**Kick-off: six-axis articulated robot arm**

Our customers load machine tools and packing lines by hand. They lift parts of up to 20 kg all shift, and the work wears people out. They want a compact floor-mounted arm that runs behind a guard. We expect to build 300 a year, as a middle-priced product.

**Targets**
- Payload 20 kg, with its centre 100 mm ahead of the tool face on the tool axis.
- Reach 1,124 mm from the waist axis to the wrist centre.
- Coverage of 300° round the base.
- Tool speed of at least 7.5 m/s at full stretch.
- Repeatability 0.1 mm.
- Mass 122 kg, so that a small hoist can place it.
- Sealed to IP65 against dust and water jets.
- If power fails, it holds its load. On restart it knows its position, also after routine maintenance.

**It has to fit**
- Floor: four M16 anchors on a 240 mm square.
- Tool: ISO 9409-1-50-4-M6.
- Our existing cabinet, which supplies 200 V three-phase servo power, 24 V for brakes and 5 V for encoders, and holds the amplifiers and the stop circuit.
- Near the tool, customers need two 6 mm air lines and ten 24 V signals.

**Later**
A version with longer reach and less payload will follow. It should reuse most of the tooling.

**How we work**
We build industrial machines and have our own machine shop. Tooling has to pay for itself at 300 arms a year, so nothing that needs thousands of pieces to earn its cost. Fitters assemble each arm with hand tools and a hoist, and every screw has to be within reach of a straight driver.

The designer's answer:

## Reach and what it costs in torque

1. **Link lengths.** The shoulder axis stands 185 mm ahead of the waist. The upper arm is drilled at 451 mm between its axes. The forearm runs 190 mm above the elbow axis and is 450 mm long to the wrist centre. Reach is 185 + 451 + √(450² + 190²) = 1,124.5 mm; an upper arm of 450 mm would miss the target by 0.5 mm. With the shoulder on the waist axis, the links would have to span the whole 1,124 mm. The payload would then ask 20 × 9.81 × 1.349 = 265 N m of the shoulder, against 228 N m here.

2. **Static loads.** The worst case is straight out and level. The payload's lever is 0.939 + 0.125 + 0.100 = 1.164 m. Upper arm, elbow, forearm and wrist are estimated at 16, 17, 11.5 and 6.5 kg, with centres 0.18, 0.51, 0.79 and 0.98 m out. They add 9.81 × 27.0 = 265 N m, about 490 N m in all. The elbow needs about 220 N m. The bend axis needs 20 × 9.81 × 0.225 = 44 N m plus the wrist's own weight.

| Axis | Reduction | Static need, N m | Drive rated / peak, N m | Reducer rating, N m | Brake × ratio, N m |
|---|---|---|---|---|---|
| Waist | 108 | inertia only | 380 / 1,150 | 490 | 842 |
| Shoulder | 139 | 490 | 500 / 1,250 | 500 | 1,084 |
| Elbow | 126 | 220 | 240 / 612 | 245 | 479 |
| Roll | 73 | 44 + wrist | 65 / 195 | 76 | 93 |
| Bend | 100 | 44 + wrist | 52 / 107 | 52 | 127 |
| Flange | 50 | inertia only | 24 / 56 | 25 | 64 |

3. **Reducers.** The three large joints use cycloidal units, whose main bearings also carry the links. The wrist uses strain wave units, because mass out there loads every joint behind it. The bend unit weighs 1.33 kg.

## A waist that cables can pass through

4. **Motor beside the axis.** A motor on the axis would be 180 mm long behind its flange. Only 124 mm is free under the base's deck, and the motor would block the cables. The 1.5 kW motor therefore stands 80 mm to one side. A 20-tooth pinion drives a 60-tooth gear ahead of a hollow 36 to 1 reducer, and the cables rise through a tube of 39 mm bore and a 28 mm collar above it. The mesh has 0.1 mm of backlash at 60 mm radius. The reducer divides it by 36, which leaves 0.058 mm at the tool face at full stretch. Both gears are hobbed on their finished bores, in steel bought already toughened, so no quench moves the teeth.

## One arm section, cut to length

5. **Upper arm.** A casting would need a new pattern and core box for the longer version. An extrusion in 6063-T6 needs only a longer cut. The section is 166 × 89 mm with 12 mm side and back walls. Those walls alone, less the bolt holes, give about 7.3 × 10⁶ mm⁴. The shoulder's peak bends them at 1.25 × 10⁶ × 83 / (7.3 × 10⁶) = 14 MPa, against a yield of 160 MPa. A dowel and a diamond pin at each end carry emergency-stop torque. Steel rings spread the screw force over the soft alloy.

6. **Cables outside the arm.** Shoulder and elbow have their input gears on the axis, so nothing passes through them. The trunks run in a 40 mm conduit on the arm's outer face. They re-enter at the elbow, where a connector block splits them.

## Keeping the wrist small

7. **Motors near their joints.** Concentric shafts from behind the elbow would fill the roll unit's 36 mm bore. The 23 mm harness needs that bore. So the roll motor sits under the roll barrel and drives by belt, and the bend motor lies across the fork, 175 mm behind its axis. The flange motor sits inside the wrist, where it straddles the bend axis and adds little torque.

8. **Wrist held on both sides.** The bend reducer carries one side, and a 6005 bearing on a hollow trunnion carries the other. The flange motor's leads leave through the trunnion and coil under the far cover.

## Ends of travel

9. **Stops.** The waist turns ±170°. Its drive's peak, 1,150 N m at 131 mm radius, puts 8.8 kN on a steel blade 18 × 20 mm. At its foot that gives 8,800 × 36 / 1,080 = 293 MPa. Normalised C45 yields at about 305 MPa, which is too close, so the blade must be ordered quenched and tempered, for 370 MPa or more. Shoulder and elbow have steel dogs running in curved slots. All three stops carry polyurethane pads.

## Making 300 a year

10. **Processes**
- Base and turret: sand-cast iron. They don't load the shoulder, so weight costs least there, but the 122 kg allow iron in the base only.
- Waist ring, elbow housing, fork, wrist body, and the covers of elbow and fork: sand-cast A356. Draft is mostly 1.2°, and most machined faces carry 2 to 4 mm of stock. Die-casting tools wouldn't pay back.
- Plates and brackets: laser cut, and bent where needed.
- Forearm hub, flange housing, trunnion, conduit bosses and clamp ring: turned, then drilled.
- Waist stop, dogs and waist motor adapter: milled from blocks.
- Flat gaskets: NBR cut on steel-rule dies, 1 mm thick and squeezed to 0.8 mm.
- Arm grommet: rubber pressed in a mould with two slides.

11. **Bought:** motors with brakes and absolute encoders, reducers, belts, motor pulleys, bearings, seals, sockets, conduit fittings, pins and screws. The fastest motor has to reach 5,250 rpm (elbow: 250°/s × 126 / 6).

12. **Services.** Two air lines and a 12-pin socket end on top of the fork. A battery board in the base feeds all six encoders. With a single holder, the cell would have to be changed while the cabinet's 5 V feeds the encoders, so that they keep their counts. That would put hands beside the live 200 V socket. The board therefore has two holders, with a diode for each cell: the fresh cell goes in before the old one comes out, and the cabinet is locked off meanwhile. Two holders of up to 60 × 20 mm fit between the screws of the 76 × 46 mm board.

## Assembly and service

1. Fit ring and waist reducer to the turret, lower it onto the base, and screw the reducer's carrier from below.
2. Fit the cable tube, then the waist drive from above, then the shoulder reducer and motor.
3. Build the upper arm on a bench, and screw it to the shoulder through its window.
4. Build the elbow with its roll drive and screw it on. Cap the windows, slide in the strip and close the arm's ends.
5. Fit forearm hub and fork. The fork's bolts ride in on the driver through four holes in the throat, which are then plugged.
6. Set the wrist between the cheeks, and add bend reducer, flange unit, trunnion, bearing and bend drive.
7. Pull in and tie the harness, set the zeros, and close the covers.

Belts are tightened by sliding their motors on slotted plates. A plugged port lets a gauge reach the roll belt.

## Check against the brief

- **Payload 20 kg at 100 mm:** to be tested. The bend axis has 52 − 44 = 8 N m for the wrist's own weight, which asks 6.5 × 9.81 × 0.041 = 2.6 N m. The shoulder's 490 of 500 N m rests on estimated masses and leaves almost no margin, and the elbow's 220 of 240 N m little more. Both must be reworked from weighed links, and all drives for a full shift's heat and reducer life, before release.
- **Reach:** met, 1,124.5 mm.
- **Coverage:** met, 340°.
- **Speed:** waist 5.4 m/s, and shoulder, elbow and bend together 6.9 m/s at right angles to it, give just over 8.7 m/s. To be tested under load.
- **Repeatability:** to be tested. Waist backlash can take over half of the 0.1 mm when the load reverses. The reducers' lost motion comes on top, 0.36 mm for each arc minute at the waist; its limit has to be agreed with the maker.
- **Mass:** missed. The links are estimated at 31 + 47 + 16 + 17 + 11.5 + 6.5 = 129 kg, 6% over. The turret must be cast in A356 too: at 2.7 against 7.2 g/cm³, replacing 11.2 kg of its iron saves the 7 kg. Its walls, threads, stop slot and stiffness have to be worked out again, and the arm's mass with them.
- **IP65:** to be tested.
- **Power failure:** met on ratings. The shoulder and elbow brakes hold over twice the static load, and the cell keeps the encoders' counts. Taking a belt off can shift roll or bend by a tooth, so the axis must first be set to zero and both pulleys marked against the parts beside them. A tooth then shows as 5 mm at the rim.
- **Floor, tool and services:** met, with four 17.5 mm holes on a 240 mm square, four M6 on a 50 mm circle, two 6 mm air unions and 12 pins.
- **Cabinet:** the voltages match. Whether its amplifiers give the 27 A peaks of waist and shoulder has to be checked.
- **Longer version:** met for tooling. The shoulder has no torque to spare, so payload has to fall.
- **Tooling and access:** the main tooling is casting patterns, one extrusion die, one rubber mould and steel-rule dies. Its payback is not costed. The order of assembly is planned to leave a straight way to every screw, to be tested on the first arm.
- **Price:** not costed; quotes are needed before release.

**Trade-offs I accept**
- A waist crash at full speed and load bends the blade, which is then replaced. That it also stops the arm, with some 600 J, stays open until a blade is tested before release.
- The drive's peak with the arm's weight presses the shoulder dog on its pocket at (1,250 + 490) / 0.085 / (16 × 9) = 142 MPa and the elbow's at 115 MPa, against yields of 240 and 160 MPa. The pull on their screws has to be worked out before release. They don't hold a crash at full speed. The controller's limits and the brakes have to prevent that. Should they fail, the dogs' pads must be crushable blocks that stop the loaded arm within the force the dogs hold; their length has to be worked out and tested, and the slots grow with it. The model that follows has neither these blocks nor the turret in A356, and both must be in it before release.
- The lower conduit is 374 mm long from its elbow fitting to its guide, for a path estimated at 360 mm. That needs checking through the whole travel.
- A few short edges on the castings are out of the chamfer tool's reach and are deburred by hand.

design.py (build123d, millimetres) builds the pieces and their assembly, and ends with product, the parts list, where each made piece names the folder of its shop programs. Its other words: bodies: what moves as one, the first standing still; joins: how the copies of a body hold; joints: a tree, each at 0 in the pose drawn; couples: gears, screws, belts and cables; cables: drawn only; order: each copy with the way it comes from, and how far; show: about six seconds of the product at work; stands: false if it is held, hung or bolted down; mounted: what a wall, door or bench holds; yearly: how many are made in a year; spec: the ratings, loads, sizes and flows of such a product; drives: what moves each axis; tools: tool points with their payload. Part 1 of 5:

FILE: design.py
"""Six-axis industrial robot arm: 20 kg payload, 1124 mm reach, 122 kg."""
import math
from collections import namedtuple
from functools import cache

from build123d import *


# ---------------------------------------------------------------- Axes and pose
SHOULDER_X, SHOULDER_Z = 185, 405
UPPER_ARM, ELBOW_OFFSET, FOREARM, TOOL_FACE = 451, 190, 450, 125
POSE = {"waist": 26, "shoulder": -24, "elbow": -0.5, "roll": -28, "bend": 28, "flange": 28}
RANGE = {"waist": (-170, 170), "shoulder": (-90, 150), "elbow": (-131, 84), "roll": (-190, 190), "bend": (-120, 120), "flange": (-360, 360)}

# ---------------------------------------------------------------- Shop sizes
DRAFT, STOCK, LEAD, BREAK = 1.2, 3, 0.5, 0.3  # draft of the castings, their machining stock, lead-in chamfer, break of the cut edges that a hand meets
SLOPE = math.tan(math.radians(DRAFT))
PLAY = 0.03  # of a pilot in its H7 seat
CLOSE = 0.01  # a side, on a pilot that centres a bearing
GASKET, GASKET_GAP = 1, 0.8  # as cut and as squeezed
PITCH = {3: 0.5, 4: 0.7, 5: 0.8, 6: 1, 8: 1.25, 10: 1.5, 12: 1.5, 16: 1.5, 32: 1.5}  # M12, M16 and M32 are the threads of plugs and glands
CLEAR = {3: 3.4, 4: 4.5, 5: 5.5, 6: 6.6, 8: 9, 10: 11}
HEAD_ROOM = {3: 6, 4: 8, 5: 9.5, 6: 11, 8: 14, 10: 18}
DOWEL, DOWEL_L, TIGHT, SLIP = 6, 16, 0.02, 0.02  # how much smaller the hole is that a dowel is pressed into, and how much larger the one that it slips into
DOWEL_TIGHT = DOWEL - TIGHT
DOWEL_SLOT = 8  # length of the slot for the second of two dowels far apart
DIAMOND_SHANK, DIAMOND_LAND, DIAMOND_WAIST = 10, 0.2, 0.7  # length of a diamond pin's shank, and its head's widths in diameters
DIAMOND_REACH = 0.5  # how much deeper it stands in the carrier than the dowel, so that it is shut in
PILOT_ROOM = 0.2  # round a carrier's pilot, which only guides the arm onto its pins
PLUG, PLUG_L, THROAT_PLUG = 12, 10, 16  # DIN 906
SMALL_PLUG, GREASE_WAY = 6, 4.2  # grease goes in on a reducer's motor side, and out through its carrier
MARK_D, MARK_DEPTH = 4.2, 3  # the drilled marks that line up at an axis's zero

# ---------------------------------------------------------------- Bought drives
Motor = namedtuple("Motor", "name square pilot pcd screw flange body brake cap shaft reach key key_l socket sockets grams holds")
BIG_MOTOR = Motor("AC servo motor 200 V 1.5 kW 4.8 N m, 100 square", 100, 95, 115, 8, 10, 150, 40, 30, 19, 55, 6, 25, 20, (85, 165), 5600, 7.8)
ELBOW_MOTOR = Motor("AC servo motor 200 V 750 W 2.4 N m, 86 square", 86, 80, 100, 6, 8, 134, 36, 22, 19, 35, 6, 25, 18, (84, 145), 3400, 3.8)
BELT_MOTOR = Motor("AC servo motor 200 V 400 W 1.27 N m, 60 square", 60, 50, 70, 4, 6, 106, 30, 22, 14, 26, 5, 16, 9, (35, 45), 1700, 1.27)
WRIST_MOTOR = Motor("AC servo motor 200 V 200 W 0.64 N m, 60 square, flying leads", 60, 50, 70, 4, 6, 86, 30, 22, 14, 26, 5, 16, 0, (), 1300, 1.27)
LEAD_OUTLET, LEAD_OUTLET_AT, LEAD_D, LEAD_PITCH = (8, 16, 12), 25, 5, 8  # the flying leads leave it to the rear, so far behind the flange
MOTOR_PILOT, MOTOR_SHOULDER = 3, 4  # heights over the flange
INNER_GAP = 0.4  # between the parts of a bought unit
KEYWAY = {5: (3, 2.3), 6: (3.5, 2.8)}  # DIN 6885: depth in the shaft and in the hub

Cycloid = namedtuple("Cycloid", "name od body length flange pcd count screw carrier carrier_pcd carrier_screw pilot pilot_h ratio grams")
WAIST_GEAR = Cycloid("cycloidal reducer, hollow, 36 to 1, 490 N m", 222, 182, 64, (25, 46), 208, 8, 8, 150, 118, 10, 80, 5, 36, 13000)
SHOULDER_GEAR = Cycloid("cycloidal reducer with input gear, 139 to 1, 500 N m", 165, 137, 62, (22, 40), 151, 16, 6, 116, 68, 10, 40, 18, 139, 7800)
ELBOW_GEAR = Cycloid("cycloidal reducer with input gear, 126 to 1, 245 N m", 133, 112, 62, (13, 31), 123, 16, 5, 94, 68, 8, 40, 6, 126, 4000)
CARRIER_SCREWS, INPUT_D, INPUT_SEAL = 8, 35, (35, 52, 7)
Dowels = namedtuple("Dowels", "d length pcd angle depth shank head")  # a dowel and a stepped diamond pin in each arm joint; they take the torque of an emergency stop
CARRIER_DOWELS = {SHOULDER_GEAR: Dowels(10, 35, 96, 90, 12, 8, 24.5), ELBOW_GEAR: Dowels(8, 20, 68, 22.5, 10, 6, 10.5)}
ARM_DRAIN, WAIST_DRAIN = (-40, 12), (69, 112.5)  # the grease way in a carrier: x and z on the arm; radius and angle on the base
CASE_CORD, CASE_GROOVE, CASE_GROOVE_AT = 2, (2.7, 1.55), 6  # the O-ring on a case's pilot, its groove, and how far that is from the flange

Wave = namedtuple("Wave", "name od flange pcd screw body depth face length bore shaft out out_pcd out_count out_screw stub stub_pcd stub_screw ratio grams proud")
ROLL_GEAR = Wave("strain wave reducer, hollow unit 32, 50 to 1, 76 N m, bore 36", 147, 11, 132, 5, 115, 32.5, 25, 65.5, 36, 44, 97, 72, 12, 5, 54, 45,
                 4, 50, (3060, 900, 400), 1)
BEND_GEAR = Wave("strain wave reducer, hollow unit 20, high-torque type with output pilot, 100 to 1, 52 N m, bore 21", 95, 8, 84, 3, 74, 25.5, 21, 53.5, 21, 26,
                 62, 46, 8, 4, 34, 27.5, 3, 100, (938, 276, 120), 3.5)
WAVE_SCREWS, HUB_RECESS, WRIST_RECESS = 12, 0.7, 2.7  # in a unit's flange; the depths to which hub and wrist are centred on the outputs

# Strain wave cup set, size 20
SPLINE_D, SPLINE_W, SPLINE_PCD, CUP_D, CUP_DEPTH, CUP_RATIO = 70, 7.5, 62, 50.8, 21.3, 50
CUP_BOSS, CUP_BOSS_T, CUP_BORE, CUP_PCD, CUP_SCREW, WAVE_HUB = 32, 4.3, 16, 24, 5, 26

# Toothed belts, 5M, 9 wide
BELT_PITCH, BELT_W, BELT_LAND, BELT_BACK = 5, 9, 0.57, 1.17
BELT_TOOTH = [(0.58, 1.94), (1.07, 1.61), (1.44, 0.97), (1.55, 0)]  # half of it: along the belt, below the land
GROOVE_DEPTH, GROOVE_W, GROOVE_R = 2.16, (3.5, 3.05), 1.48
MOTOR_TEETH, ROLL_TEETH, BEND_TEETH = 30, 44, 30
ROLL_BELT, ROLL_CENTRES, BEND_BELT, BEND_CENTRES = 68, 76.7, 100, 175
PULLEY_HUB, PULLEY_L, PULLEY_FLANGE = (33, 8), 22, (51, 1.5)
MOTOR_PLATE_T, SLOT_TRAVEL = 4, 4

# ---------------------------------------------------------------- Base
FOOT, FOOT_T, FOOT_R, ANCHORS, ANCHOR_HOLE = 290, 18, 23, 240, 17.5  # ISO 273 holes for M16, on a 240 square
SEAT_Z, SEAT_FROM, SEAT_R = 15, 98, 10  # the milled corner seats
DATUM_L, DATUM_H, DATUM_AT = 100, 10, 144  # two milled datum edges
DRUM_R, BASE_H, DRUM_WALL = 123, 185, 9
BOX_X, BOX_W, BOX_H = -183, 144, 149
PAD_Y, PAD_W, PAD_H = 133, 90, 87
DECK_Z, DECK_UNDER, DECK_SEAT, DECK_R, DECK_CORED = 140, 124, 126, 76, 40
MOUTH_R, COVER_R, COVER_RECESS, COVER_T = 100, 114, 6, 2  # opening under the base
PORT_W, PORT_Z = 112, (24, 128)  # opening behind the connector plate
PANEL_W, PANEL_Z, PANEL_T = 138, (10, 144), 5
Socket = namedtuple("Socket", "at d barrel square holes screw")
POWER_SOCKET, SIGNAL_SOCKET = Socket((-26, 52), 52.4, 57.2, 63.5, 49.2, 4), Socket((31, 48), 36, 38.1, 44, 35, 3)  # MIL-DTL-5015 shells 36 and 24
BOARD_SIZE, BOARD_AT, BOARD_HOLES, BOARD_PLUG_AT, STANDOFF = (76, 46, 1.6), (14, 102), (68, 38), (-34, -8), 12
CELLS_Y, CELL_PEGS = (8, -12), (23.25, 6, 2.64)  # the two AA holders on the board; place and size of the holes for the two pegs of each
AIR_AT, EARTH_AT, BASE_EARTH_AT = [(-44, 97), (-44, 116)], (-29, 106), (-63, 26)
RIM_SEAL = (225, 234, 6)  # its lip runs under the waist ring
# The waist stop's blade takes the drive's peak, 8.8 kN, at 293 MPa. A crash at full speed, load and reach, 600 J, bends it by 40 degrees; it is then renewed
STOP_X, STOP_Z, STOP_T, STOP_H, STOP_BLADE, STOP_ROOT = -136, 147, 20, 53, 18, 4.5
STOP_FOOT, STOP_SCREWS, STOP_DOWEL, STOP_SEAT = (66, 10), 44, (12, 20, 8), (22, 84, 8)  # the dowel's diameter, length, and depth in the foot
BUFFER_T, STOP_BUFFER_H = 3, 14  # polyurethane pads on the three hard stops
WAIST_DRAIN_Z, BASE_MARK_Z = 130, 181.5
TUBE_D, TUBE_BORE, TUBE_FLANGE, TUBE_PCD, TUBE_TOP, TUBE_SEAL = 45, 39, 66, 56, 244, (45, 62, 7)
COLLAR_D, COLLAR_BORE, COLLAR_Z, COLLAR_T, COLLAR_GRIP = 48, 28, 245, 9, 5.5  # leads the harness into the turret
COLLAR_SCREWS, TONGUE_T, TONGUE_H, TONGUE_ANGLE = (19, (70, 110)), 4, 9, -30  # the harness is tied to its tongue
BRACKET_W, BRACKET_T, BRACKET_R, BRACKET_LEG, BRACKET_OFFSET = 10, 1.5, 1.5, 26, 8  # the harness is tied to its leg
TIE_W, TIE_T, TIE_AT = 4.8, 1.2, 19
BASE_BUNDLE, TURRET_BUNDLE, ROLL_BUNDLE = 18, 12.5, 11.5  # the harness's radius where it is tied

# ---------------------------------------------------------------- Waist ring and turret
RING_Z, TURRET_Z = 186, 234
LUG_X, LUG_W, LOBE_R = 136, 16, 66
RING_HOLES, RING_HOLE_Z, RING_MARK = (-97, -78), 223, (-88, 190)
RING_CORD, RING_GROOVE, RING_SEAL_PATH = 2.5, (3.4, 1.9), (95.3, 34, 8.6)  # its radii round the waist, the pinion and the bolts between
RING_PLUG, RING_PLUG_Z = 110, 215  # grease inlet
MODULE, PINION_TEETH, WHEEL_TEETH, BACKLASH = 2, 20, 60, 0.05  # the flanks bear 340 MPa at rated torque and 590 at peak
MOTOR_ANGLE, WAIST_CENTRES = 65, MODULE * (PINION_TEETH + WHEEL_TEETH) / 2
WHEEL_Z, WHEEL_W, WHEEL_BORE, WHEEL_PCD, PINION_W = 216, 15, 58, 72, 17
PINION_ROOM, PINION_FLOOR = 50, 204
PEDESTAL_Z, ADAPTER_T, ADAPTER_R, ADAPTER_PILOT, ADAPTER_SPIGOT = 260, 10, 8, 60, 4
WEB_NEAR, WEB_FAR, TURRET_WALL = -52, 21, 7
WEB_OUTLINE = [(-132, 240), (-132, 298), (138, 475), (SHOULDER_X, SHOULDER_Z), (220, 324), (104, 270), (104, 240)]
HAUNCH_Z, HAUNCH_R, HAUNCH_RUN = 266, 20, 35  # the drum flares out under the web at 45 degrees: from this height, by this radius, so far
BARREL_R, BARREL_FAR, SHOULDER_MOTOR_Y, SHOULDER_PLUG_R = 92, 90, 97, 60
JIG_PAD, JIG_HOLES = (14, 58, 18), (24, 50)  # pad for the zeroing gauge: from, to, height; its two M4
TURRET_BOSS, TURRET_BOSS_Y, TURRET_BOSS_ROOM = (-18, 287), -51, 14  # its spot face runs out through the plinth's blend
SHOULDER_MARK, SHOULDER_MARK_Y, PLATE_MARK_R = 50, -46, 97
HATCH_AT, HATCH_D, HATCH_PLATE, HATCH_PCD, HATCH_Y, GLAND_PITCH = (-55, 305), 46, 66, 56, 23, 19
WEB_SCREWS = {4: (100, 316), 8: (107, 301)}  # they close two threads
# A steel dog lies in a pocket of the arm and runs in a slot of the next link's rim. It holds the drive's peak and the arm's weight together twice over
Dog = namedtuple("Dog", "r angle pocket screw")  # its place on the arm, the depth of its pocket, the length of its two M6
DOGS = {"shoulder": Dog(85, 243, 9, 30), "elbow": Dog(75.5, 253, 6, 20)}
DOG_L, DOG_W, DOG_R, DOG_PROUD, DOG_SCREWS, DOG_PLAY, DOG_BUFFER = 36, 16, 2.5, 13, 20, 0.05, (11, 10)
SLOT_W, SLOT_R, SLOT_DEPTH, OVERTRAVEL = 24, 4.5, 11, 0.5  # the last: degrees from the end of an axis's range to where its buffer touches

# ---------------------------------------------------------------- Upper arm and conduit
ARM_Z, ARM_IN, ARM_KNEE, ARM_OUT = (-120, 530), -67, -101, -156
ARM_HALF, ARM_FACE_HALF, ARM_WALL, ARM_BACK, ARM_SIDE = 83, 47, 6, 12, 12
ARM_GROOVES, ARM_GROOVE = (0.41, 0.83), (2, 1)  # along the slanted faces; width and depth
STRIP_HALF, STRIP_T, STRIP_PLAY, LIP_HALF, LIP_T = 44.6, 2, 0.4, 43.4, 1.3
END_T, FACING, ARM_WINDOW = 2.5, 1.5, 85  # FACING is the stock on the faces that the reducers bear on
ARM_EARTH_WINDOW, ARM_EARTH_WIRES = 30, 6  # the earth wire's way through strip and web, under the conduit
TEE_BORE, TEE_RIB, TEE_BRANCH, TEE_HOLE = 39, (35, 6), 30.5, 2.8  # the arm's grommet, tight on conduit, window and wires; its rib's bore and width
BOLT_RING, BOLT_RING_SCREWS = (46, 84, 4), 112.5  # spreads the carrier screws' force over the soft extrusion; the angle of its two M4
EYE_Z, EYE_Y = (102, 268), -88  # M10 for the transport brackets
SHOULDER_PLATE, SHOULDER_TAB, SHOULDER_PLATE_T = (166, 168), (90, 96), 12
CONDUIT_D, CONDUIT_BORE = 40, 26  # drawn without its corrugations
GUIDE_Z, GUIDE_L, GUIDE_T, GUIDE_HALF, GUIDE_H, GUIDE_FOOT = (266, 176), 48, 1.5, 22.5, 44, 43
GUIDE_R, GUIDE_TAB, GUIDE_TAB_R, GUIDE_ROOT, GUIDE_FLARE, GUIDE_SCREWS = (2, 8), (24, 22), 5, 4, 15, (72, 31)
SADDLE_Z, SADDLE_W, SADDLE_SCREWS = (231.5, 210.5), 20, 64
BOSS_FLANGE, BOSS_T, BOSS_NECK, BOSS_H, BOSS_PILOT, BOSS_PCD, BOSS_SCREWS = 60, 3, 46, 45, 34, 53, 6
BOSS_WAY, BOSS_LIP, BOSS_SPIGOT, BOSS_THREAD = 30.5, 28.5, 3, 14
FITTING_RISE, FITTING_RUN, FITTING_D, FITTING_BEND, FITTING_TURNS = 45, 36, 48, 20, (16, -108)  # the outlets' directions at turret and elbow
SADDLE_BORE, SADDLE_FOOT = 44, 8
CONDUIT_RISE = SADDLE_BORE / 2

# ---------------------------------------------------------------- Elbow
HUB_R, HUB_NEAR, ELBOW_MOTOR_Y, ELBOW_MOTOR_FACE, BOSS_BORE = 77, -64, 16, 124, 34
ELBOW_PLUG_R, ELBOW_EARTH_AT, ELBOW_MARK_Y = 50, (-49, 178), -48  # grease inlet; the earth screw on a ledge; the zero mark on the hub
ROLL_R, ROLL_ROOM, ELBOW_BACK, ELBOW_FRONT, ROLL_WALL_X = 80, 67, -25, 105, 84
BULGE_HALF, BULGE_WIDE, BULGE_ROOM, BULGE_X, BULGE_Z, BULGE_FLOOR = 46, 63, 36, 102, 65, 79
SHIELD_Y, SHIELD_TOP, SHIELD_RAMP, SHIELD_POCKET, ELBOW_BOSS, ELBOW_BOSS_Y = -85, 252, (120, 178), 6, (36, 216), -84
LEDGE_X, LEDGE_T, LEDGE_Y, LEDGE_Z = 45, 8, 28, (140, 186)  # seats of the roll motor's plate
LEDGE_SCREWS = [(y, z) for y in (-36, 36) for z in (153, 175)]
ELBOW_GLANDS, ELBOW_GLAND_Y = (0, 22), 81
ROLL_BELT_X, ROLL_MOTOR_Z = 60, ELBOW_OFFSET - ROLL_CENTRES
BELT_PORT, BELT_PORT_Y, BELT_PORT_ROOM = (61, 150), 64, 12  # a gauge reaches the middle of the belt's run here
CAP_DEPTH, CAP_WALL, CAP_FLANGE, CAP_BOTTOM = 80, 4.5, 6, 65  # the cover at the back of the elbow
CAP_PCD, CAP_ANGLES, CAP_LOW_SCREWS = 148, (-35, 15, 65, 115, 165, 215), (26, 70)
BLOCK_SIZE, BLOCK_BODY, BLOCK_FRONT, BLOCK_Z, BLOCK_SCREWS = (72, 30, 18), 53, 10, 226, 62  # harness connector block
PILLAR_L, PILLAR_AT, JUNCTION_ARCH = 60, [(-52, 164), (52, 164)], 15  # they carry the block's plate, which arches over the wrist's leads

# ---------------------------------------------------------------- Forearm
FORK_BACK, FORK_HALF, FORK_GAP, CHEEK_H, BELLY_H, NOSE_R, TAPER_X = 168, 80, 52, 68, 62, 63, 360
THROAT, FORK_WALL, FORK_INSIDE = [(344, 62), (358, 33)], 7, 182
FORK_BOLTS, FORK_PILOT, FORK_DOWEL = (76, 48), 56, 45
CHEEK_SEAT, WINDOW_H, WINDOW_WAIST = 60, 45, 34
HUB_SKIRT, HUB_NOSE_R, HUB_MARKS = 126, 53, (0, 17)
ROLL_TUBE, ROLL_TUBE_X, ROLL_TUBE_FLANGE, ROLL_TUBE_PCD = (34, 29), 52, 53, 44
COVER_H, COVER_WALL, COVER_SLOPE, COVER_EDGE, COVER_SEAT = 31, 4.5, 26, 28, 8.5
COVER_SCREWS = [(x, s * z) for x, z in ((176, 60), (264, 60), (358, 60), (455, 55)) for s in (1, -1)] + [(505, 0)]
COVER_PADS = [((290, 0), (20, 58), [(0, 25), (0, -25)]), ((400, 0), (38, 29), [(x, z) for x in (-15, 15) for z in (-10.5, 10.5)])]
COVER_PAD_H, COVER_CLEAR, COVER_POCKETS = 1.5, 27.5, (60, 54)  # the inside is milled to that depth over both pulleys
BEND_BELT_Y, BEND_MOTOR_X, BEND_PLATE, BEND_SLOTS = -99.5, FOREARM - BEND_CENTRES, (72, 98), (48, 84)
SERVICE_AT = [(224, -22), (224, 0), (224, 22)]  # air, signals, air on top of the fork
CLIP_AT, CLIP_REACH, CLIP_W, CLIP_T, INLINE_PLUG = (290, 41), 15, 12, 0.8, (13, 50)  # the flange motor's plugs lie on the far cheek
LOOP_R, LOOP_Y, GROMMET = 40, 96, (74, 8)  # its leads coil round the bend axis, and are gripped in the trunnion
FORK_MARK_Y = -57

# ---------------------------------------------------------------- Wrist
WRIST_R, WRIST_ROOM, WRIST_BACK, WRIST_FRONT, WRIST_FLAT = 47, 41, -81, 70, 47
WRIST_SEAT = CHEEK_SEAT - BEND_GEAR.face + BEND_GEAR.flange
WRIST_SIDE, WRIST_BOSS_R, WRIST_PORT, WRIST_PAD = WRIST_SEAT + WRIST_RECESS, 45, 56, 37.5
EAR_AT, EAR_R, EAR_Y = (48, 46), 7, 44
INDEX_PLATE, INDEX_AT, INDEX_SCREW = (14, 28, 1.5), (62, 18), 9
TRUNNION_D, TRUNNION_BORE, TRUNNION_FLANGE, TRUNNION_T, TRUNNION_PCD, TRUNNION_END = 25, 19, 73, 5, 65, 83
TRUNNION_SEAL, TRUNNION_BEARING, CARRIER_T = (25, 40, 7), (25, 47, 12), 8  # bearing 6005
RETAINER, RETAINER_PCD = (42, 62, 1.5), 54.5  # holds its outer ring in
HOUSING_R, HOUSING_FLAT, HOUSING_BODY_R, HOUSING_FACE, HOUSING_END, SEAL_CAP_END = 60, 49.5, 48, 83, 110, 118
HOUSING_PCD, HOUSING_ANGLES, SEAL_CAP_PCD = 107, [a + s * b for a in (0, 180) for b in (18, 42) for s in (1, -1)], 88
ROLLER_BEARING, ROLLER_X, FLANGE_SEAL, CUP_SEAT, CUP_SEAT_X = (50, 80, 13), 94, (63, 75, 6), 34, 89
CLAMP_D, CLAMP_T, CLAMP_PCD, CLAMP_GAP, SEAL_CAP_GAP = 62, 3, 43, 0.1, 0.3  # the gaps make ring and cap bear on the bearing alone
SPLINE_X, FLANGE_MOTOR_X = CUP_SEAT_X - CUP_DEPTH, 40
TOOL_D, TOOL_BORE, TOOL_BORE_DEPTH, TOOL_PCD = 63, 31.5, 7, 50  # ISO 9409-1-50-4-M6; a tool's recess may be 6 deep
SEAL_CAP_MARK = (40, 2, 1.5)  # radius, diameter, depth: the flange's pin hole points to it at zero


# ================================================================ Places
def facing(turn):
    return lambda x=0, y=0, z=0: Pos(x, y, z) * turn


# A place's z points out of the work: a hole goes in against it, a screw's head stands on it.
up, down = facing(Rot(0, 0, 0)), facing(Rot(180, 0, 0))
near, far = facing(Rot(90, 0, 0)), facing(Rot(-90, 0, 0))
ahead, back = facing(Rot(0, 90, 0) * Rot(0, 0, 90)), facing(Rot(0, -90, 0) * Rot(0, 0, -90))


def polar(r, angle):
    return r * math.cos(math.radians(angle)), r * math.sin(math.radians(angle))


def spread(place, points):
    return [place * Pos(*p) for p in points]


def circle(place, pcd, count, start=0):
    return spread(place, [polar(pcd / 2, start + 360 * k / count) for k in range(count)])


def corners(place, width, height):
    return spread(place, [(x * width / 2, y * height / 2) for x, y in ((1, 1), (-1, 1), (-1, -1), (1, -1))])


def radial(r, angle, z):
    return Rot(0, 0, angle) * ahead(r, 0, z)


def raised(places, by):
    return [p * Pos(0, 0, by) for p in places]


def on(link, places, by=0):
    return [link * p for p in raised(places, by)]


TURRET = Pos()
BASE = Rot(0, 0, -POSE["waist"])
ARM = Pos(SHOULDER_X, 0, SHOULDER_Z) * Rot(0, POSE["shoulder"], 0)
ELBOW = ARM * Pos(0, 0, UPPER_ARM) * Rot(0, POSE["elbow"], 0)
FORK = ELBOW * Pos(0, 0, ELBOW_OFFSET) * Rot(POSE["roll"], 0, 0)
WRIST = FORK * Pos(FOREARM, 0, 0) * Rot(0, POSE["bend"], 0)
FLANGE = WRIST * Rot(POSE["flange"], 0, 0)

# Hole patterns that two pieces and their screws share, each in the frame of its link
BASE_COVER_HOLES = circle(down(z=COVER_RECESS), MOUTH_R + COVER_R, 6)
PANEL_POINTS = [(y, z) for y in (-63, 63) for z in (17, 77, 137)]
PANEL = back(BOX_X - GASKET_GAP)
SOCKETS = {socket: PANEL * Pos(*socket.at, PANEL_T + GASKET_GAP) for socket in (POWER_SOCKET, SIGNAL_SOCKET)}
STOP = up(STOP_X, 0, STOP_Z)
WAIST_DRAIN_AT, BASE_MARK = radial(DRUM_R + 0.5, WAIST_DRAIN[1], WAIST_DRAIN_Z), radial(DRUM_R, RING_MARK[0], BASE_MARK_Z)
BOARD_FOOT = PANEL * Pos(*BOARD_AT) * Rot(0, 180, 0)
MOTOR_XY = polar(WAIST_CENTRES, MOTOR_ANGLE)
WAIST_BOLT_START = MOTOR_ANGLE - 180 / WAIST_GEAR.count
WAIST_BOLTS = [polar(WAIST_GEAR.pcd / 2, WAIST_BOLT_START + 360 * k / WAIST_GEAR.count) for k in range(WAIST_GEAR.count)]
WAIST_DOWELS = [polar(WAIST_GEAR.pcd / 2, MOTOR_ANGLE + a) for a in (90, 270)]
WAIST_PLUG = radial(DRUM_R - 0.6, RING_PLUG, RING_PLUG_Z)
SHOULDER_PLUG, ELBOW_PLUG = far(SHOULDER_X, SHOULDER_MOTOR_Y, SHOULDER_Z - SHOULDER_PLUG_R), far(-ELBOW_PLUG_R, ELBOW_MOTOR_Y)
BELT_PLUG = far(BELT_PORT[0], BELT_PORT_Y, BELT_PORT[1])
TURRET_MARK = Pos(SHOULDER_X, 0, SHOULDER_Z) * Rot(0, -SHOULDER_MARK, 0) * ahead(BARREL_R, SHOULDER_MARK_Y)
COLLAR = up(z=COLLAR_Z) * Rot(0, 0, TONGUE_ANGLE)
COLLAR_HOLES = [down(*polar(COLLAR_SCREWS[0], angle), COLLAR_Z + COLLAR_T) for angle in COLLAR_SCREWS[1]]
SHOULDER_FACE = ARM_IN + SHOULDER_PLATE_T
SHOULDER_SEAT, ELBOW_SEAT = SHOULDER_FACE + SHOULDER_GEAR.flange[1], ARM_IN + ELBOW_GEAR.flange[1]
STRIP_Y = ARM_OUT + LIP_T + 0.2  # the strip's outer face
WEB_Y = STRIP_Y + STRIP_T
GUIDES = [near(0, STRIP_Y, GUIDE_Z[0]), near(0, STRIP_Y, GUIDE_Z[1]) * Rot(0, 0, 180)]
SADDLES = [near(0, STRIP_Y, z) for z in SADDLE_Z]
GUIDE_HOLES = [p for g in GUIDES for p in corners(g, *GUIDE_SCREWS)]
SADDLE_HOLES = [p for s in SADDLES for p in circle(s, SADDLE_SCREWS, 2)]
END_POINTS = [(x, ARM_IN - ARM_BACK / 2) for x in (-74, -25, 25, 74)]
CONDUIT_JOINT = sum(SADDLE_Z) / 2
ARM_EARTH = near(0, ARM_IN - ARM_BACK, CONDUIT_JOINT - 8.5)
CAP_POINTS = [(y, ELBOW_OFFSET + z) for y, z in (polar(CAP_PCD / 2, a) for a in CAP_ANGLES)] + [(s * CAP_LOW_SCREWS[0], CAP_LOW_SCREWS[1]) for s in (-1, 1)]
CLIPS = [far(CLIP_AT[0], FORK_HALF, CLIP_AT[1]), far(CLIP_AT[0], FORK_HALF, -CLIP_AT[1]) * Rot(0, 0, 180)]
HOUSING_POINTS = [polar(HOUSING_PCD / 2, 90 + a) for a in HOUSING_ANGLES]
INDEX_PLATES = [near(INDEX_AT[0], -WRIST_FLAT, INDEX_AT[1]), near(INDEX_AT[0], -WRIST_FLAT, -INDEX_AT[1]) * Rot(0, 0, 180)]
EARS = [near(EAR_AT[0], -EAR_Y, s * EAR_AT[1]) for s in (1, -1)]


def motor_holes(motor, place):
    return circle(place, motor.pcd, 4, 45)


def socket_holes(socket, place):
    return corners(place, socket.holes, socket.holes)


# On an arm joint: face is the arm's side that looks at the reducer, inner the side that looks away
def carrier_dowels(gear, face):
    return circle(face, CARRIER_DOWELS[gear].pcd, 2, CARRIER_DOWELS[gear].angle)


def bolt_ring_holes(gear, inner):
    return circle(inner, gear.carrier_pcd, 2, BOLT_RING_SCREWS)


def dog_place(axis, face):
    return face * Rot(0, 0, -DOGS[axis].angle) * Pos(DOGS[axis].r, 0, -DOGS[axis].pocket)


def round_dog(axis, place, along):
    """The two places that lie so far along the dog's arc from its middle; their y points away from it."""
    r = DOGS[axis].r
    return [place * Pos(-r, 0) * Rot(0, 0, s * math.degrees(along / r)) * Pos(r, 0) * Rot(0, 0, 90 - 90 * s) for s in (1, -1)]


def drain_mouth(face):
    """In the rear flank of the shoulder plate or the arm's back wall."""
    return face * back(-ARM_HALF, -ARM_DRAIN[1], -ARM_BACK / 2)


# ================================================================ Features
def chamfered(points):
    """The corners of an outline; a third number breaks that corner by so much."""
    out = []
    for before, corner, after in zip(points[-1:] + points[:-1], points, points[1:] + points[:1]):
        here = Vector(*corner[:2])
        ends = [here + (Vector(*p[:2]) - here).normalized() * corner[2] for p in (before, after)] if len(corner) > 2 else [here]
        out += [(round(p.X, 3), round(p.Y, 3)) for p in ends]
    return out


def outline(points):
    """A flat face; a third number rounds that corner."""
    with BuildSketch() as sketch:
        with BuildLine():
            Polyline(*[p[:2] for p in points], close=True)
        make_face()
        for x, y, r in (p for p in points if len(p) > 2):
            fillet(sketch.vertices().sort_by_distance((x, y, 0))[0], r)
    face = sketch.face()
    return face if face.normal_at().Z > 0 else -face


def rounded_box(x0, x1, y0, y1, r):
    return outline([(x0, y0, r), (x1, y0, r), (x1, y1, r), (x0, y1, r)])


def turned(profile, place=Pos(), mode=Mode.ADD):
    """Revolves the (radius, height) corners about the place's z."""
    revolve(place * near() * outline(chamfered(profile)), Axis.Z.located(place), mode=mode)


def prism(face, place, height, taper=0.0, mode=Mode.ADD):
    extrude(place * face, amount=height, dir=Plane(place).z_dir, taper=taper, mode=mode)


def peg(places, d, height, mode=Mode.ADD):
    with Locations(*places):
        Cylinder(d / 2, height, align=(Align.CENTER, Align.CENTER, Align.MIN), mode=mode)


def drafted_slab(x0, x1, half):
    """Keeps what lies between two ends that are drafted both ways from y = 0."""
    rise = half * SLOPE
    prism(outline([(x0, -half), (x0 - rise, 0), (x0, half), (x1, half), (x1 + rise, 0), (x1, -half)]), up(z=-400), 800, mode=Mode.INTERSECT)


def cast_peg(places, d, height, mode=Mode.ADD):
    """A boss with its draft, d across at its top."""
    with Locations(*places):
        Cone(d / 2 + height * SLOPE, d / 2, height, align=(Align.CENTER, Align.CENTER, Align.MIN), mode=mode)


def bore(places, d, depth, above=0.0, lead=0.0):
    peg(raised(places, -depth), d, depth + above, Mode.SUBTRACT)
    if lead:
        with Locations(*raised(places, -lead)):
            Cone(d / 2, d / 2 + lead, lead, align=(Align.CENTER, Align.CENTER, Align.MIN), mode=Mode.SUBTRACT)


def tapped(places, d, depth, above=0.0, core=0.0):
    """A thread; its core hole runs three pitches further, or as deep as given."""
    bore(places, d, depth, above)
    bore(places, round(d - PITCH[d] + 0.01, 1), core or depth + 3 * PITCH[d])


def counterbored(places, d, grip, above):
    """Room for a screw whose head bears on the place."""
    bore(places, CLEAR[d], grip)
    bore(places, HEAD_ROOM[d], 0, above)


def keyway(motor, z0, z1):
    with Locations((0, 0, z0)):
        Box(motor.shaft / 2 + KEYWAY[motor.key][1], motor.key, z1 - z0, align=(Align.MIN, Align.CENTER, Align.MIN), mode=Mode.SUBTRACT)


def sector(r, width, first, last, corner):
    """A curved strip with radial ends."""
    with BuildSketch() as face:
        with BuildLine():
            arcs = [CenterArc((0, 0), r + s * width / 2, first, last - first) for s in (-1, 1)]
            for end in (0, 1):
                Line(arcs[0] @ end, arcs[1] @ end)
        make_face()
        fillet(face.vertices(), corner)
    face = face.face()
    return face if face.normal_at().Z > 0 else -face


def dog_face(axis, play=0.0):
    r = DOGS[axis].r
    half = math.degrees((DOG_L / 2 + play) / r)
    return Pos(-r, 0) * sector(r, DOG_W + 2 * play, -half, half, DOG_R + play)


def stop_slot(axis):
    """The slot in which an axis's dog runs, seen from the arm."""
    (low, high), dog = RANGE[axis], DOGS[axis]
    first, last = (-high, -low) if axis == "shoulder" else (low, high)
    spare = OVERTRAVEL + math.degrees((DOG_L / 2 + BUFFER_T) / dog.r)
    return sector(dog.r, SLOT_W, dog.angle + first - spare, dog.angle + last + spare, SLOT_R)


def cut_stop_slot(axis, place):
    prism(stop_slot(axis), place * Pos(0, 0, -SLOT_DEPTH), SLOT_DEPTH + 1, mode=Mode.SUBTRACT)


def cut_drain(face):
    """From the carrier's grease way out to the rear flank."""
    bore([face * Pos(ARM_DRAIN[0], -ARM_DRAIN[1])], GREASE_WAY, ARM_BACK / 2)
    tapped([drain_mouth(face)], SMALL_PLUG, 8, core=ARM_HALF + ARM_DRAIN[0] + 3)


def mark(place):
    bore([place], MARK_D, MARK_DEPTH, above=1.5)


def motor_seat(motor, place):
    """Pilot recess, seat of the input gear's seal and four threads."""
    floor = MOTOR_PILOT + 1
    bore([place], motor.pilot, floor, lead=LEAD)
    bore(raised([place], -floor), INPUT_SEAL[1], INPUT_SEAL[2] + 0.5, lead=LEAD)
    bore([place], INPUT_D + 5, 25)
    tapped(motor_holes(motor, place), motor.screw, 1.5 * motor.screw + 1)


def boss_seat(place, depth, above=STOCK):
    """Spot face and pilot hole for a conduit boss."""
    bore([place], BOSS_FLANGE + 2, 0, above=above)
    bore([place], BOSS_PILOT, depth, lead=LEAD)


def gear_face(teeth):
    """Involute teeth of 20 degrees, the first one along x."""
    pitch_r = MODULE * teeth / 2
    base_r, root_r, tip_r = pitch_r * math.cos(math.radians(20)), pitch_r - 1.25 * MODULE, pitch_r + MODULE
    involute = lambda r: math.degrees(math.tan(a := math.acos(min(base_r / r, 1))) - a)
    half = lambda r: 90 / teeth - math.degrees(BACKLASH / 2 / pitch_r) + involute(pitch_r) - involute(r)
    blend = 0.3 * MODULE
    radii = [root_r + blend + (tip_r - root_r - blend) * k / 5 for k in range(6)]
    foot = half(radii[0]) + math.degrees(blend / root_r)
    knee = (root_r + 0.3 * blend, half(radii[0]) + math.degrees(0.3 * blend / root_r))
    with BuildLine(mode=Mode.PRIVATE) as tooth:
        for s in (-1, 1):
            Spline(*[polar(r, s * half(r)) for r in radii])
            ThreePointArc(polar(radii[0], s * half(radii[0])), polar(knee[0], s * knee[1]), polar(root_r, s * foot))
        ThreePointArc(polar(tip_r, -half(tip_r)), (tip_r, 0), polar(tip_r, half(tip_r)))
        ThreePointArc(polar(root_r, foot), polar(root_r, 180 / teeth), polar(root_r, 360 / teeth - foot))
    return Face(Wire([edge.rotate(Axis.Z, 360 * k / teeth) for k in range(teeth) for edge in tooth.edges()]))


def pitch_radius(teeth):
    return teeth * BELT_PITCH / (2 * math.pi)


def belt_groove(teeth):
    """The groove of a toothed pulley that lies along x."""
    rim = pitch_radius(teeth) - BELT_LAND
    mouth, floor = (w / 2 for w in GROOVE_W)
    return outline([(rim + 0.3, mouth), (rim - GROOVE_DEPTH, floor, GROOVE_R), (rim - GROOVE_DEPTH, -floor, GROOVE_R), (rim + 0.3, -mouth)])


def cut_belt_grooves(teeth, z0, z1):
    grooves = [Pos(0, 0, z0) * Rot(0, 0, 360 * k / teeth) * belt_groove(teeth) for k in range(teeth)]
    extrude(Sketch(grooves), amount=z1 - z0, dir=(0, 0, 1), mode=Mode.SUBTRACT)


# ================================================================ Base
@cache
def base_casting():
    """The base's outside as cast; it is drawn upward from under the foot."""
    foot_r, top = DRUM_R + (BASE_H - FOOT_T) * SLOPE, BASE_H + STOCK
    pocket_r, floor = DRUM_R - DRUM_WALL, DECK_Z - 4
    with BuildPart() as base:
        prism(rounded_box(-FOOT / 2, FOOT / 2, -FOOT / 2, FOOT / 2, FOOT_R), up(z=-STOCK), FOOT_T + STOCK, DRAFT)
        fillet(base.edges().group_by(Axis.Z)[-1], 2)
        with BuildPart() as box:
            prism(rounded_box(BOX_X - 5, -60, -BOX_W / 2 - 1, BOX_W / 2 + 1, 8), up(z=-STOCK), BOX_H + STOCK, DRAFT)
            fillet(box.edges().group_by(Axis.Z)[-1], 4)
        prism(rounded_box(-PAD_W / 2, PAD_W / 2, 90, PAD_Y + 1, 4), up(z=10), PAD_H - 10, DRAFT)  # for the rating plate
        drum = outline([(0, 10), (foot_r + 8, 10), (foot_r + 8, FOOT_T - 0.2), (foot_r, FOOT_T + 0.2, 6), (DRUM_R, top), (0, top)])
        revolve(near() * drum, Axis.Z)
        pocket = outline([(0, DECK_Z + STOCK), (DECK_R, DECK_Z + STOCK), (DECK_R + 3, floor, 3), (pocket_r - 1.5, floor, 4), (pocket_r, top), (0, top)])
        revolve(near() * pocket, Axis.Z, mode=Mode.SUBTRACT)
    return base.part


@cache
def base_room():
    """What the core leaves hollow."""
    wall_r, cored = DRUM_R - DRUM_WALL + 2, DECK_CORED / 2
    with BuildPart() as room:
        section = [(0, -STOCK), (MOUTH_R, -STOCK), (MOUTH_R, FOOT_T), (wall_r + 1, FOOT_T, 5), (wall_r - 1, DECK_UNDER, 6), (cored, DECK_UNDER),
                   (cored, DECK_Z + STOCK), (0, DECK_Z + STOCK)]
        revolve(near() * outline(section), Axis.Z)
        prism(rounded_box(-PORT_W / 2, PORT_W / 2, *PORT_Z, 8), ahead(BOX_X - 5), 25)
        prism(rounded_box(-BOX_W / 2 + DRUM_WALL + 1, BOX_W / 2 - DRUM_WALL - 1, FOOT_T + 2, DECK_UNDER - 2, 6), ahead(BOX_X + 14), 100)
    return room.part


def make_base():
    with BuildPart() as base:
        add(base_casting())
        add(base_room(), mode=Mode.SUBTRACT)
        split(bisect_by=Plane.XY, keep=Keep.TOP)
        split(bisect_by=Plane.XY.offset(BASE_H), keep=Keep.BOTTOM)
        split(bisect_by=Plane.YZ.offset(BOX_X), keep=Keep.TOP)
        for turn in (0, 90, 180, 270):
            prism(rounded_box(SEAT_FROM, FOOT, SEAT_FROM, FOOT, SEAT_R), Rot(0, 0, turn) * up(z=SEAT_Z), STOCK + 1, mode=Mode.SUBTRACT)
        for turn in (0, -90):
            prism(rounded_box(DATUM_AT, FOOT, -DATUM_L / 2, DATUM_L / 2, 8), Rot(0, 0, turn), DATUM_H, mode=Mode.SUBTRACT)
        bore(corners(up(z=SEAT_Z), ANCHORS, ANCHORS), ANCHOR_HOLE, SEAT_Z)
        bore([up(z=DECK_Z)], 2 * DECK_R + 8, 0, above=STOCK)
        bore([up(z=DECK_Z)], WAIST_GEAR.pilot, DECK_Z - DECK_UNDER, lead=LEAD)
        counterbored(circle(down(z=DECK_SEAT), WAIST_GEAR.carrier_pcd, CARRIER_SCREWS), WAIST_GEAR.carrier_screw, DECK_Z - DECK_SEAT, STOCK)
        bore([down(*BASE_EARTH_AT, DECK_SEAT)], 24, 0, above=STOCK)
        tapped([down(*BASE_EARTH_AT, DECK_SEAT)], 5, 8.5)
        bore([up(z=BASE_H)], RIM_SEAL[1], RIM_SEAL[2] - RING_Z + BASE_H, lead=LEAD)
        bore([down()], 2 * COVER_R, COVER_RECESS)
        tapped(BASE_COVER_HOLES, 4, 8.5)
        tapped(spread(back(BOX_X), PANEL_POINTS), 4, 9)
        (width, length, corner), (d, pin, in_foot) = STOP_SEAT, STOP_DOWEL
        prism(rounded_box(-width / 2, width / 2, -length / 2, length / 2, corner), STOP, STOCK, mode=Mode.SUBTRACT)
        tapped(circle(STOP, STOP_SCREWS, 2, 90), 10, 17)
        bore([STOP], d - TIGHT, pin - in_foot + 1)
        bore([up(*polar(*WAIST_DRAIN), DECK_Z)], GREASE_WAY, DECK_Z - WAIST_DRAIN_Z)
        tapped([WAIST_DRAIN_AT], SMALL_PLUG, 8, above=2, core=DRUM_R - WAIST_DRAIN[0] + 7)
        mark(BASE_MARK)
    return base.part


def base_cover_face(gasket=False):
    with BuildSketch() as face:
        Circle(COVER_R - 1.5)
        if gasket:
            Circle(MOUTH_R, mode=Mode.SUBTRACT)
        with PolarLocations((MOUTH_R + COVER_R) / 2, len(BASE_COVER_HOLES)):
            Circle(CLEAR[4] / 2, mode=Mode.SUBTRACT)
    return face.face()


def flat_piece(face, thickness):
    with BuildPart() as plate:
        extrude(face, amount=thickness, dir=(0, 0, 1))
    return plate.part


def make_base_cover():
    return flat_piece(base_cover_face(), COVER_T)


def make_base_gasket():
    return flat_piece(base_cover_face(gasket=True), GASKET)


def panel_face(gasket=False):
    with BuildSketch() as face:
        add(rounded_box(-PANEL_W / 2, PANEL_W / 2, *PANEL_Z, 5))
        with Locations(*PANEL_POINTS):
            Circle(CLEAR[4] / 2, mode=Mode.SUBTRACT)
        if gasket:
            add(rounded_box(-PORT_W / 2, PORT_W / 2, *PORT_Z, 8), mode=Mode.SUBTRACT)
        else:
            for socket in SOCKETS:
                with Locations(socket.at):
                    Circle(socket.d / 2 + 0.25, mode=Mode.SUBTRACT)
    return face.face()


def make_connector_plate():
    top = up(z=PANEL_T)
    with BuildPart() as plate:
        extrude(panel_face(), amount=PANEL_T)
        for socket in SOCKETS:
            bore(socket_holes(socket, top * Pos(*socket.at)), socket.screw, PANEL_T)
        bore(corners(top * Pos(*BOARD_AT), *BOARD_HOLES), 3, PANEL_T)
        bore(spread(top, AIR_AT), 12, PANEL_T)
        bore(spread(top, [EARTH_AT]), 5, PANEL_T)
    return plate.part


def make_connector_gasket():
    return flat_piece(panel_face(gasket=True), GASKET)


def socket_gasket(socket):
    with BuildPart() as gasket:
        with BuildSketch():
            RectangleRounded(socket.square, socket.square, 4)
            Circle(socket.d / 2 + 0.25, mode=Mode.SUBTRACT)
            with GridLocations(socket.holes, socket.holes, 2, 2):
                Circle(CLEAR[socket.screw] / 2, mode=Mode.SUBTRACT)
        extrude(amount=GASKET)
    return gasket.part


def make_socket_gasket():
    return socket_gasket(SIGNAL_SOCKET)


def make_power_socket_gasket():
    return socket_gasket(POWER_SOCKET)


def make_battery_board():
    with BuildPart() as board:
        with BuildSketch():
            Rectangle(*BOARD_SIZE[:2])
            with GridLocations(*BOARD_HOLES, 2, 2):
                Circle(1.6, mode=Mode.SUBTRACT)
            x, y, d = CELL_PEGS
            with Locations(*[p for cell in CELLS_Y for p in ((-x, cell + y), (x, cell - y))]):
                Circle(d / 2, mode=Mode.SUBTRACT)
        extrude(amount=BOARD_SIZE[2])
    return board.part


def waist_stop_face():
    """Foot and blade, seen along the radius."""
    length, foot = STOP_FOOT
    right = [(length / 2, 0), (length / 2, foot), (STOP_BLADE / 2, foot, STOP_ROOT), (STOP_BLADE / 2, STOP_H)]
    return outline(right + [(-p[0], *p[1:]) for p in right[::-1]])


def make_waist_stop():
    d, _, in_foot = STOP_DOWEL
    with BuildPart() as stop:
        prism(waist_stop_face(), ahead(-STOP_T / 2), STOP_T)
        bore(circle(down(), STOP_SCREWS, 2, 90), CLEAR[10], STOP_FOOT[1])
        bore([down()], d + SLIP, in_foot + 1)
    return stop.part


TUBE_Z, TUBE_FLANGE_T = DECK_Z - WAIST_GEAR.pilot_h, 4
WAIST_TUBE = [(TUBE_BORE / 2, -TUBE_FLANGE_T, 1), (TUBE_FLANGE / 2, -TUBE_FLANGE_T, LEAD), (TUBE_FLANGE / 2, 0), (TUBE_D / 2, 0),
              (TUBE_D / 2, TUBE_TOP - TUBE_Z, 1), (TUBE_BORE / 2, TUBE_TOP - TUBE_Z, 1)]


def make_waist_tube():  # guards the cables and carries the lip of the turret's seal
    with BuildPart() as tube:
        turned(WAIST_TUBE)
        bore(circle(up(), TUBE_PCD, 4), CLEAR[4], TUBE_FLANGE_T)
    return tube.part


def make_harness_bracket():  # its screw is at the origin, and its leg stands toward the cables
    t, half, heel = BRACKET_T, BRACKET_W / 2, -BRACKET_OFFSET
    with BuildPart() as bracket:
        prism(outline([(0, 0), (0, t), (heel + t, t, BRACKET_R), (heel + t, BRACKET_LEG), (heel, BRACKET_LEG), (heel, 0, BRACKET_R + t)]), near(0, half), BRACKET_W)
        peg([up()], BRACKET_W, t)
        bore([up(z=t)], CLEAR[4], t)
        fillet(bracket.edges().filter_by(Axis.X).group_by(Axis.Z)[-1], 3)
    return bracket.part


TONGUE_R = COLLAR_BORE / 2 + TONGUE_T
HARNESS_COLLAR = [(COLLAR_BORE / 2, 0, 1.5), (COLLAR_D / 2 - 0.1, 0), (COLLAR_D / 2 - 0.1, COLLAR_T, LEAD), (TONGUE_R, COLLAR_T),
                  (TONGUE_R, COLLAR_T + TONGUE_H, LEAD), (COLLAR_BORE / 2, COLLAR_T + TONGUE_H, 1.5)]


def make_harness_collar():  # turns with the turret, and keeps the harness off the tube's rim and the casting's edge
    holes = [COLLAR.inverse() * p for p in raised(COLLAR_HOLES, COLLAR_GRIP)]
    with BuildPart() as collar:
        turned(HARNESS_COLLAR)
        with BuildSketch(up(z=COLLAR_T)):
            Circle(COLLAR_D / 2)
            Rectangle(COLLAR_D, BRACKET_W, align=(Align.MIN, Align.CENTER), mode=Mode.SUBTRACT)
        extrude(amount=TONGUE_H, mode=Mode.SUBTRACT)
        counterbored(holes, 3, COLLAR_GRIP, COLLAR_T)
    return collar.part


# ================================================================ Waist and turret
@cache
def ring_casting():
    """Drawn downward from its top face."""
    top, height = TURRET_Z + STOCK, TURRET_Z - RING_Z + 2 * STOCK
    cored = WAIST_GEAR.body / 2 - STOCK
    with BuildPart() as ring:
        cast_peg([down(z=top)], 2 * DRUM_R - 1.2, height)
        prism(rounded_box(100, LUG_X + 0.5, -LUG_W / 2 - 0.5, LUG_W / 2 + 0.5, 2.5), down(z=top), height, DRAFT)  # meets the waist stop
        turned([(0, top), (LOBE_R, top), (LOBE_R - 0.3, top - 11), (LOBE_R - 26, top - 38), (0, top - 38)], up(*MOTOR_XY))  # under the waist motor
        turned([(0, top), (cored - 1, top), (cored + 0.6, top - height), (0, top - height)], mode=Mode.SUBTRACT)
    return ring.part


def ring_seal_face(grow=0.0):
    """What the ring's seal encloses: the reducer's bore and the pinion's room, but no bolt."""
    waist_r, pinion_r, bolt_r = RING_SEAL_PATH
    with BuildSketch() as face:
        with Locations(Rot(0, 0, MOTOR_ANGLE)):
            Circle(waist_r + grow)
            with Locations(Pos(WAIST_CENTRES, 0) * Rot(0, 0, 180)):
                Circle(pinion_r + grow)
        fillet(face.vertices(), bolt_r - grow)
    return face.face()

def make_waist_ring():
    top, height, (width, depth) = up(z=TURRET_Z), TURRET_Z - RING_Z, RING_GROOVE
    with BuildPart() as ring:
        add(ring_casting())
        split(bisect_by=Plane.XY.offset(RING_Z), keep=Keep.TOP)
        split(bisect_by=Plane.XY.offset(TURRET_Z), keep=Keep.BOTTOM)
        bore([down(z=RING_Z)], WAIST_GEAR.body, height, lead=LEAD)
        bore(spread(top, [MOTOR_XY]), PINION_ROOM, TURRET_Z - PINION_FLOOR)
        bore(spread(top, WAIST_BOLTS), CLEAR[WAIST_GEAR.screw], height)
        bore(spread(top, WAIST_DOWELS), DOWEL_TIGHT, DOWEL_L / 2 + 1)
        prism(Face(ring_seal_face(width / 2).outer_wire(), [ring_seal_face(-width / 2).outer_wire()]), top * up(z=-depth), depth, mode=Mode.SUBTRACT)
        tapped([WAIST_PLUG], PLUG, PLUG_L + 2.5, above=2, core=DRUM_R - WAIST_GEAR.body / 2 + 1)
        tapped([radial(DRUM_R, a, RING_HOLE_Z) for a in RING_HOLES], 6, 7, above=1)  # for the zeroing gauge
        mark(radial(DRUM_R, *RING_MARK))
    return ring.part


WHEEL_GRIP = WHEEL_W - 6


def make_centre_gear():
    with BuildPart() as gear:
        extrude(gear_face(WHEEL_TEETH), amount=WHEEL_W, dir=(0, 0, 1))
        bore([up(z=WHEEL_W)], WHEEL_BORE, WHEEL_W, lead=LEAD)
        bore([down()], WHEEL_BORE, 1, lead=LEAD)
        counterbored(circle(up(z=WHEEL_GRIP), WHEEL_PCD, 6), 5, WHEEL_GRIP, WHEEL_W)
    return gear.part


PINION_Z = (MOTOR_SHOULDER, BIG_MOTOR.reach + 0.5)
PINION_HUB = [(BIG_MOTOR.shaft / 2, PINION_Z[0], LEAD), (INPUT_D / 2 - 0.05, PINION_Z[0], 1), (INPUT_D / 2 - 0.05, PINION_Z[1] - PINION_W)]


def make_waist_pinion():  # its z runs out of the motor's flange
    with BuildPart() as pinion:
        turned([*PINION_HUB, (BIG_MOTOR.shaft / 2, PINION_Z[1] - PINION_W)])
        prism(gear_face(PINION_TEETH), up(z=PINION_Z[1] - PINION_W), PINION_W)
        bore([up(z=PINION_Z[1])], BIG_MOTOR.shaft, PINION_W)
        keyway(BIG_MOTOR, *PINION_Z)
    return pinion.part


def make_waist_motor_adapter():
    half, top, floor = BIG_MOTOR.square / 2, up(z=ADAPTER_T), MOTOR_PILOT + 1
    with BuildPart() as plate:
        extrude(rounded_box(-half, half, -half, half, ADAPTER_R), amount=ADAPTER_T)
        peg([down()], ADAPTER_PILOT - PLAY, ADAPTER_SPIGOT)
        bore([top], BIG_MOTOR.pilot, floor, lead=LEAD)
        bore(raised([top], -floor), INPUT_SEAL[1], INPUT_SEAL[2] + 0.5, lead=LEAD)
        bore([top], INPUT_D + 5, ADAPTER_T + ADAPTER_SPIGOT)
        bore(motor_holes(BIG_MOTOR, top), CLEAR[BIG_MOTOR.screw], ADAPTER_T)
    return plate.part


def turret_back(inset):
    """The round back of the turret, which rolls over into the web's slope."""
    r = DRUM_R - inset
    with BuildPart() as back_:
        revolve(near() * outline([(0, 220), (r, 220), (r, 307 - inset / 2, 45 - inset), (75 - inset, 355 - inset / 2), (75 - inset, 520), (0, 520)]), Axis.Z)
        with Locations((0, 0, 271)):
            Box(320, 300, 260, align=(Align.MIN, Align.CENTER, Align.MIN))
    return back_.part
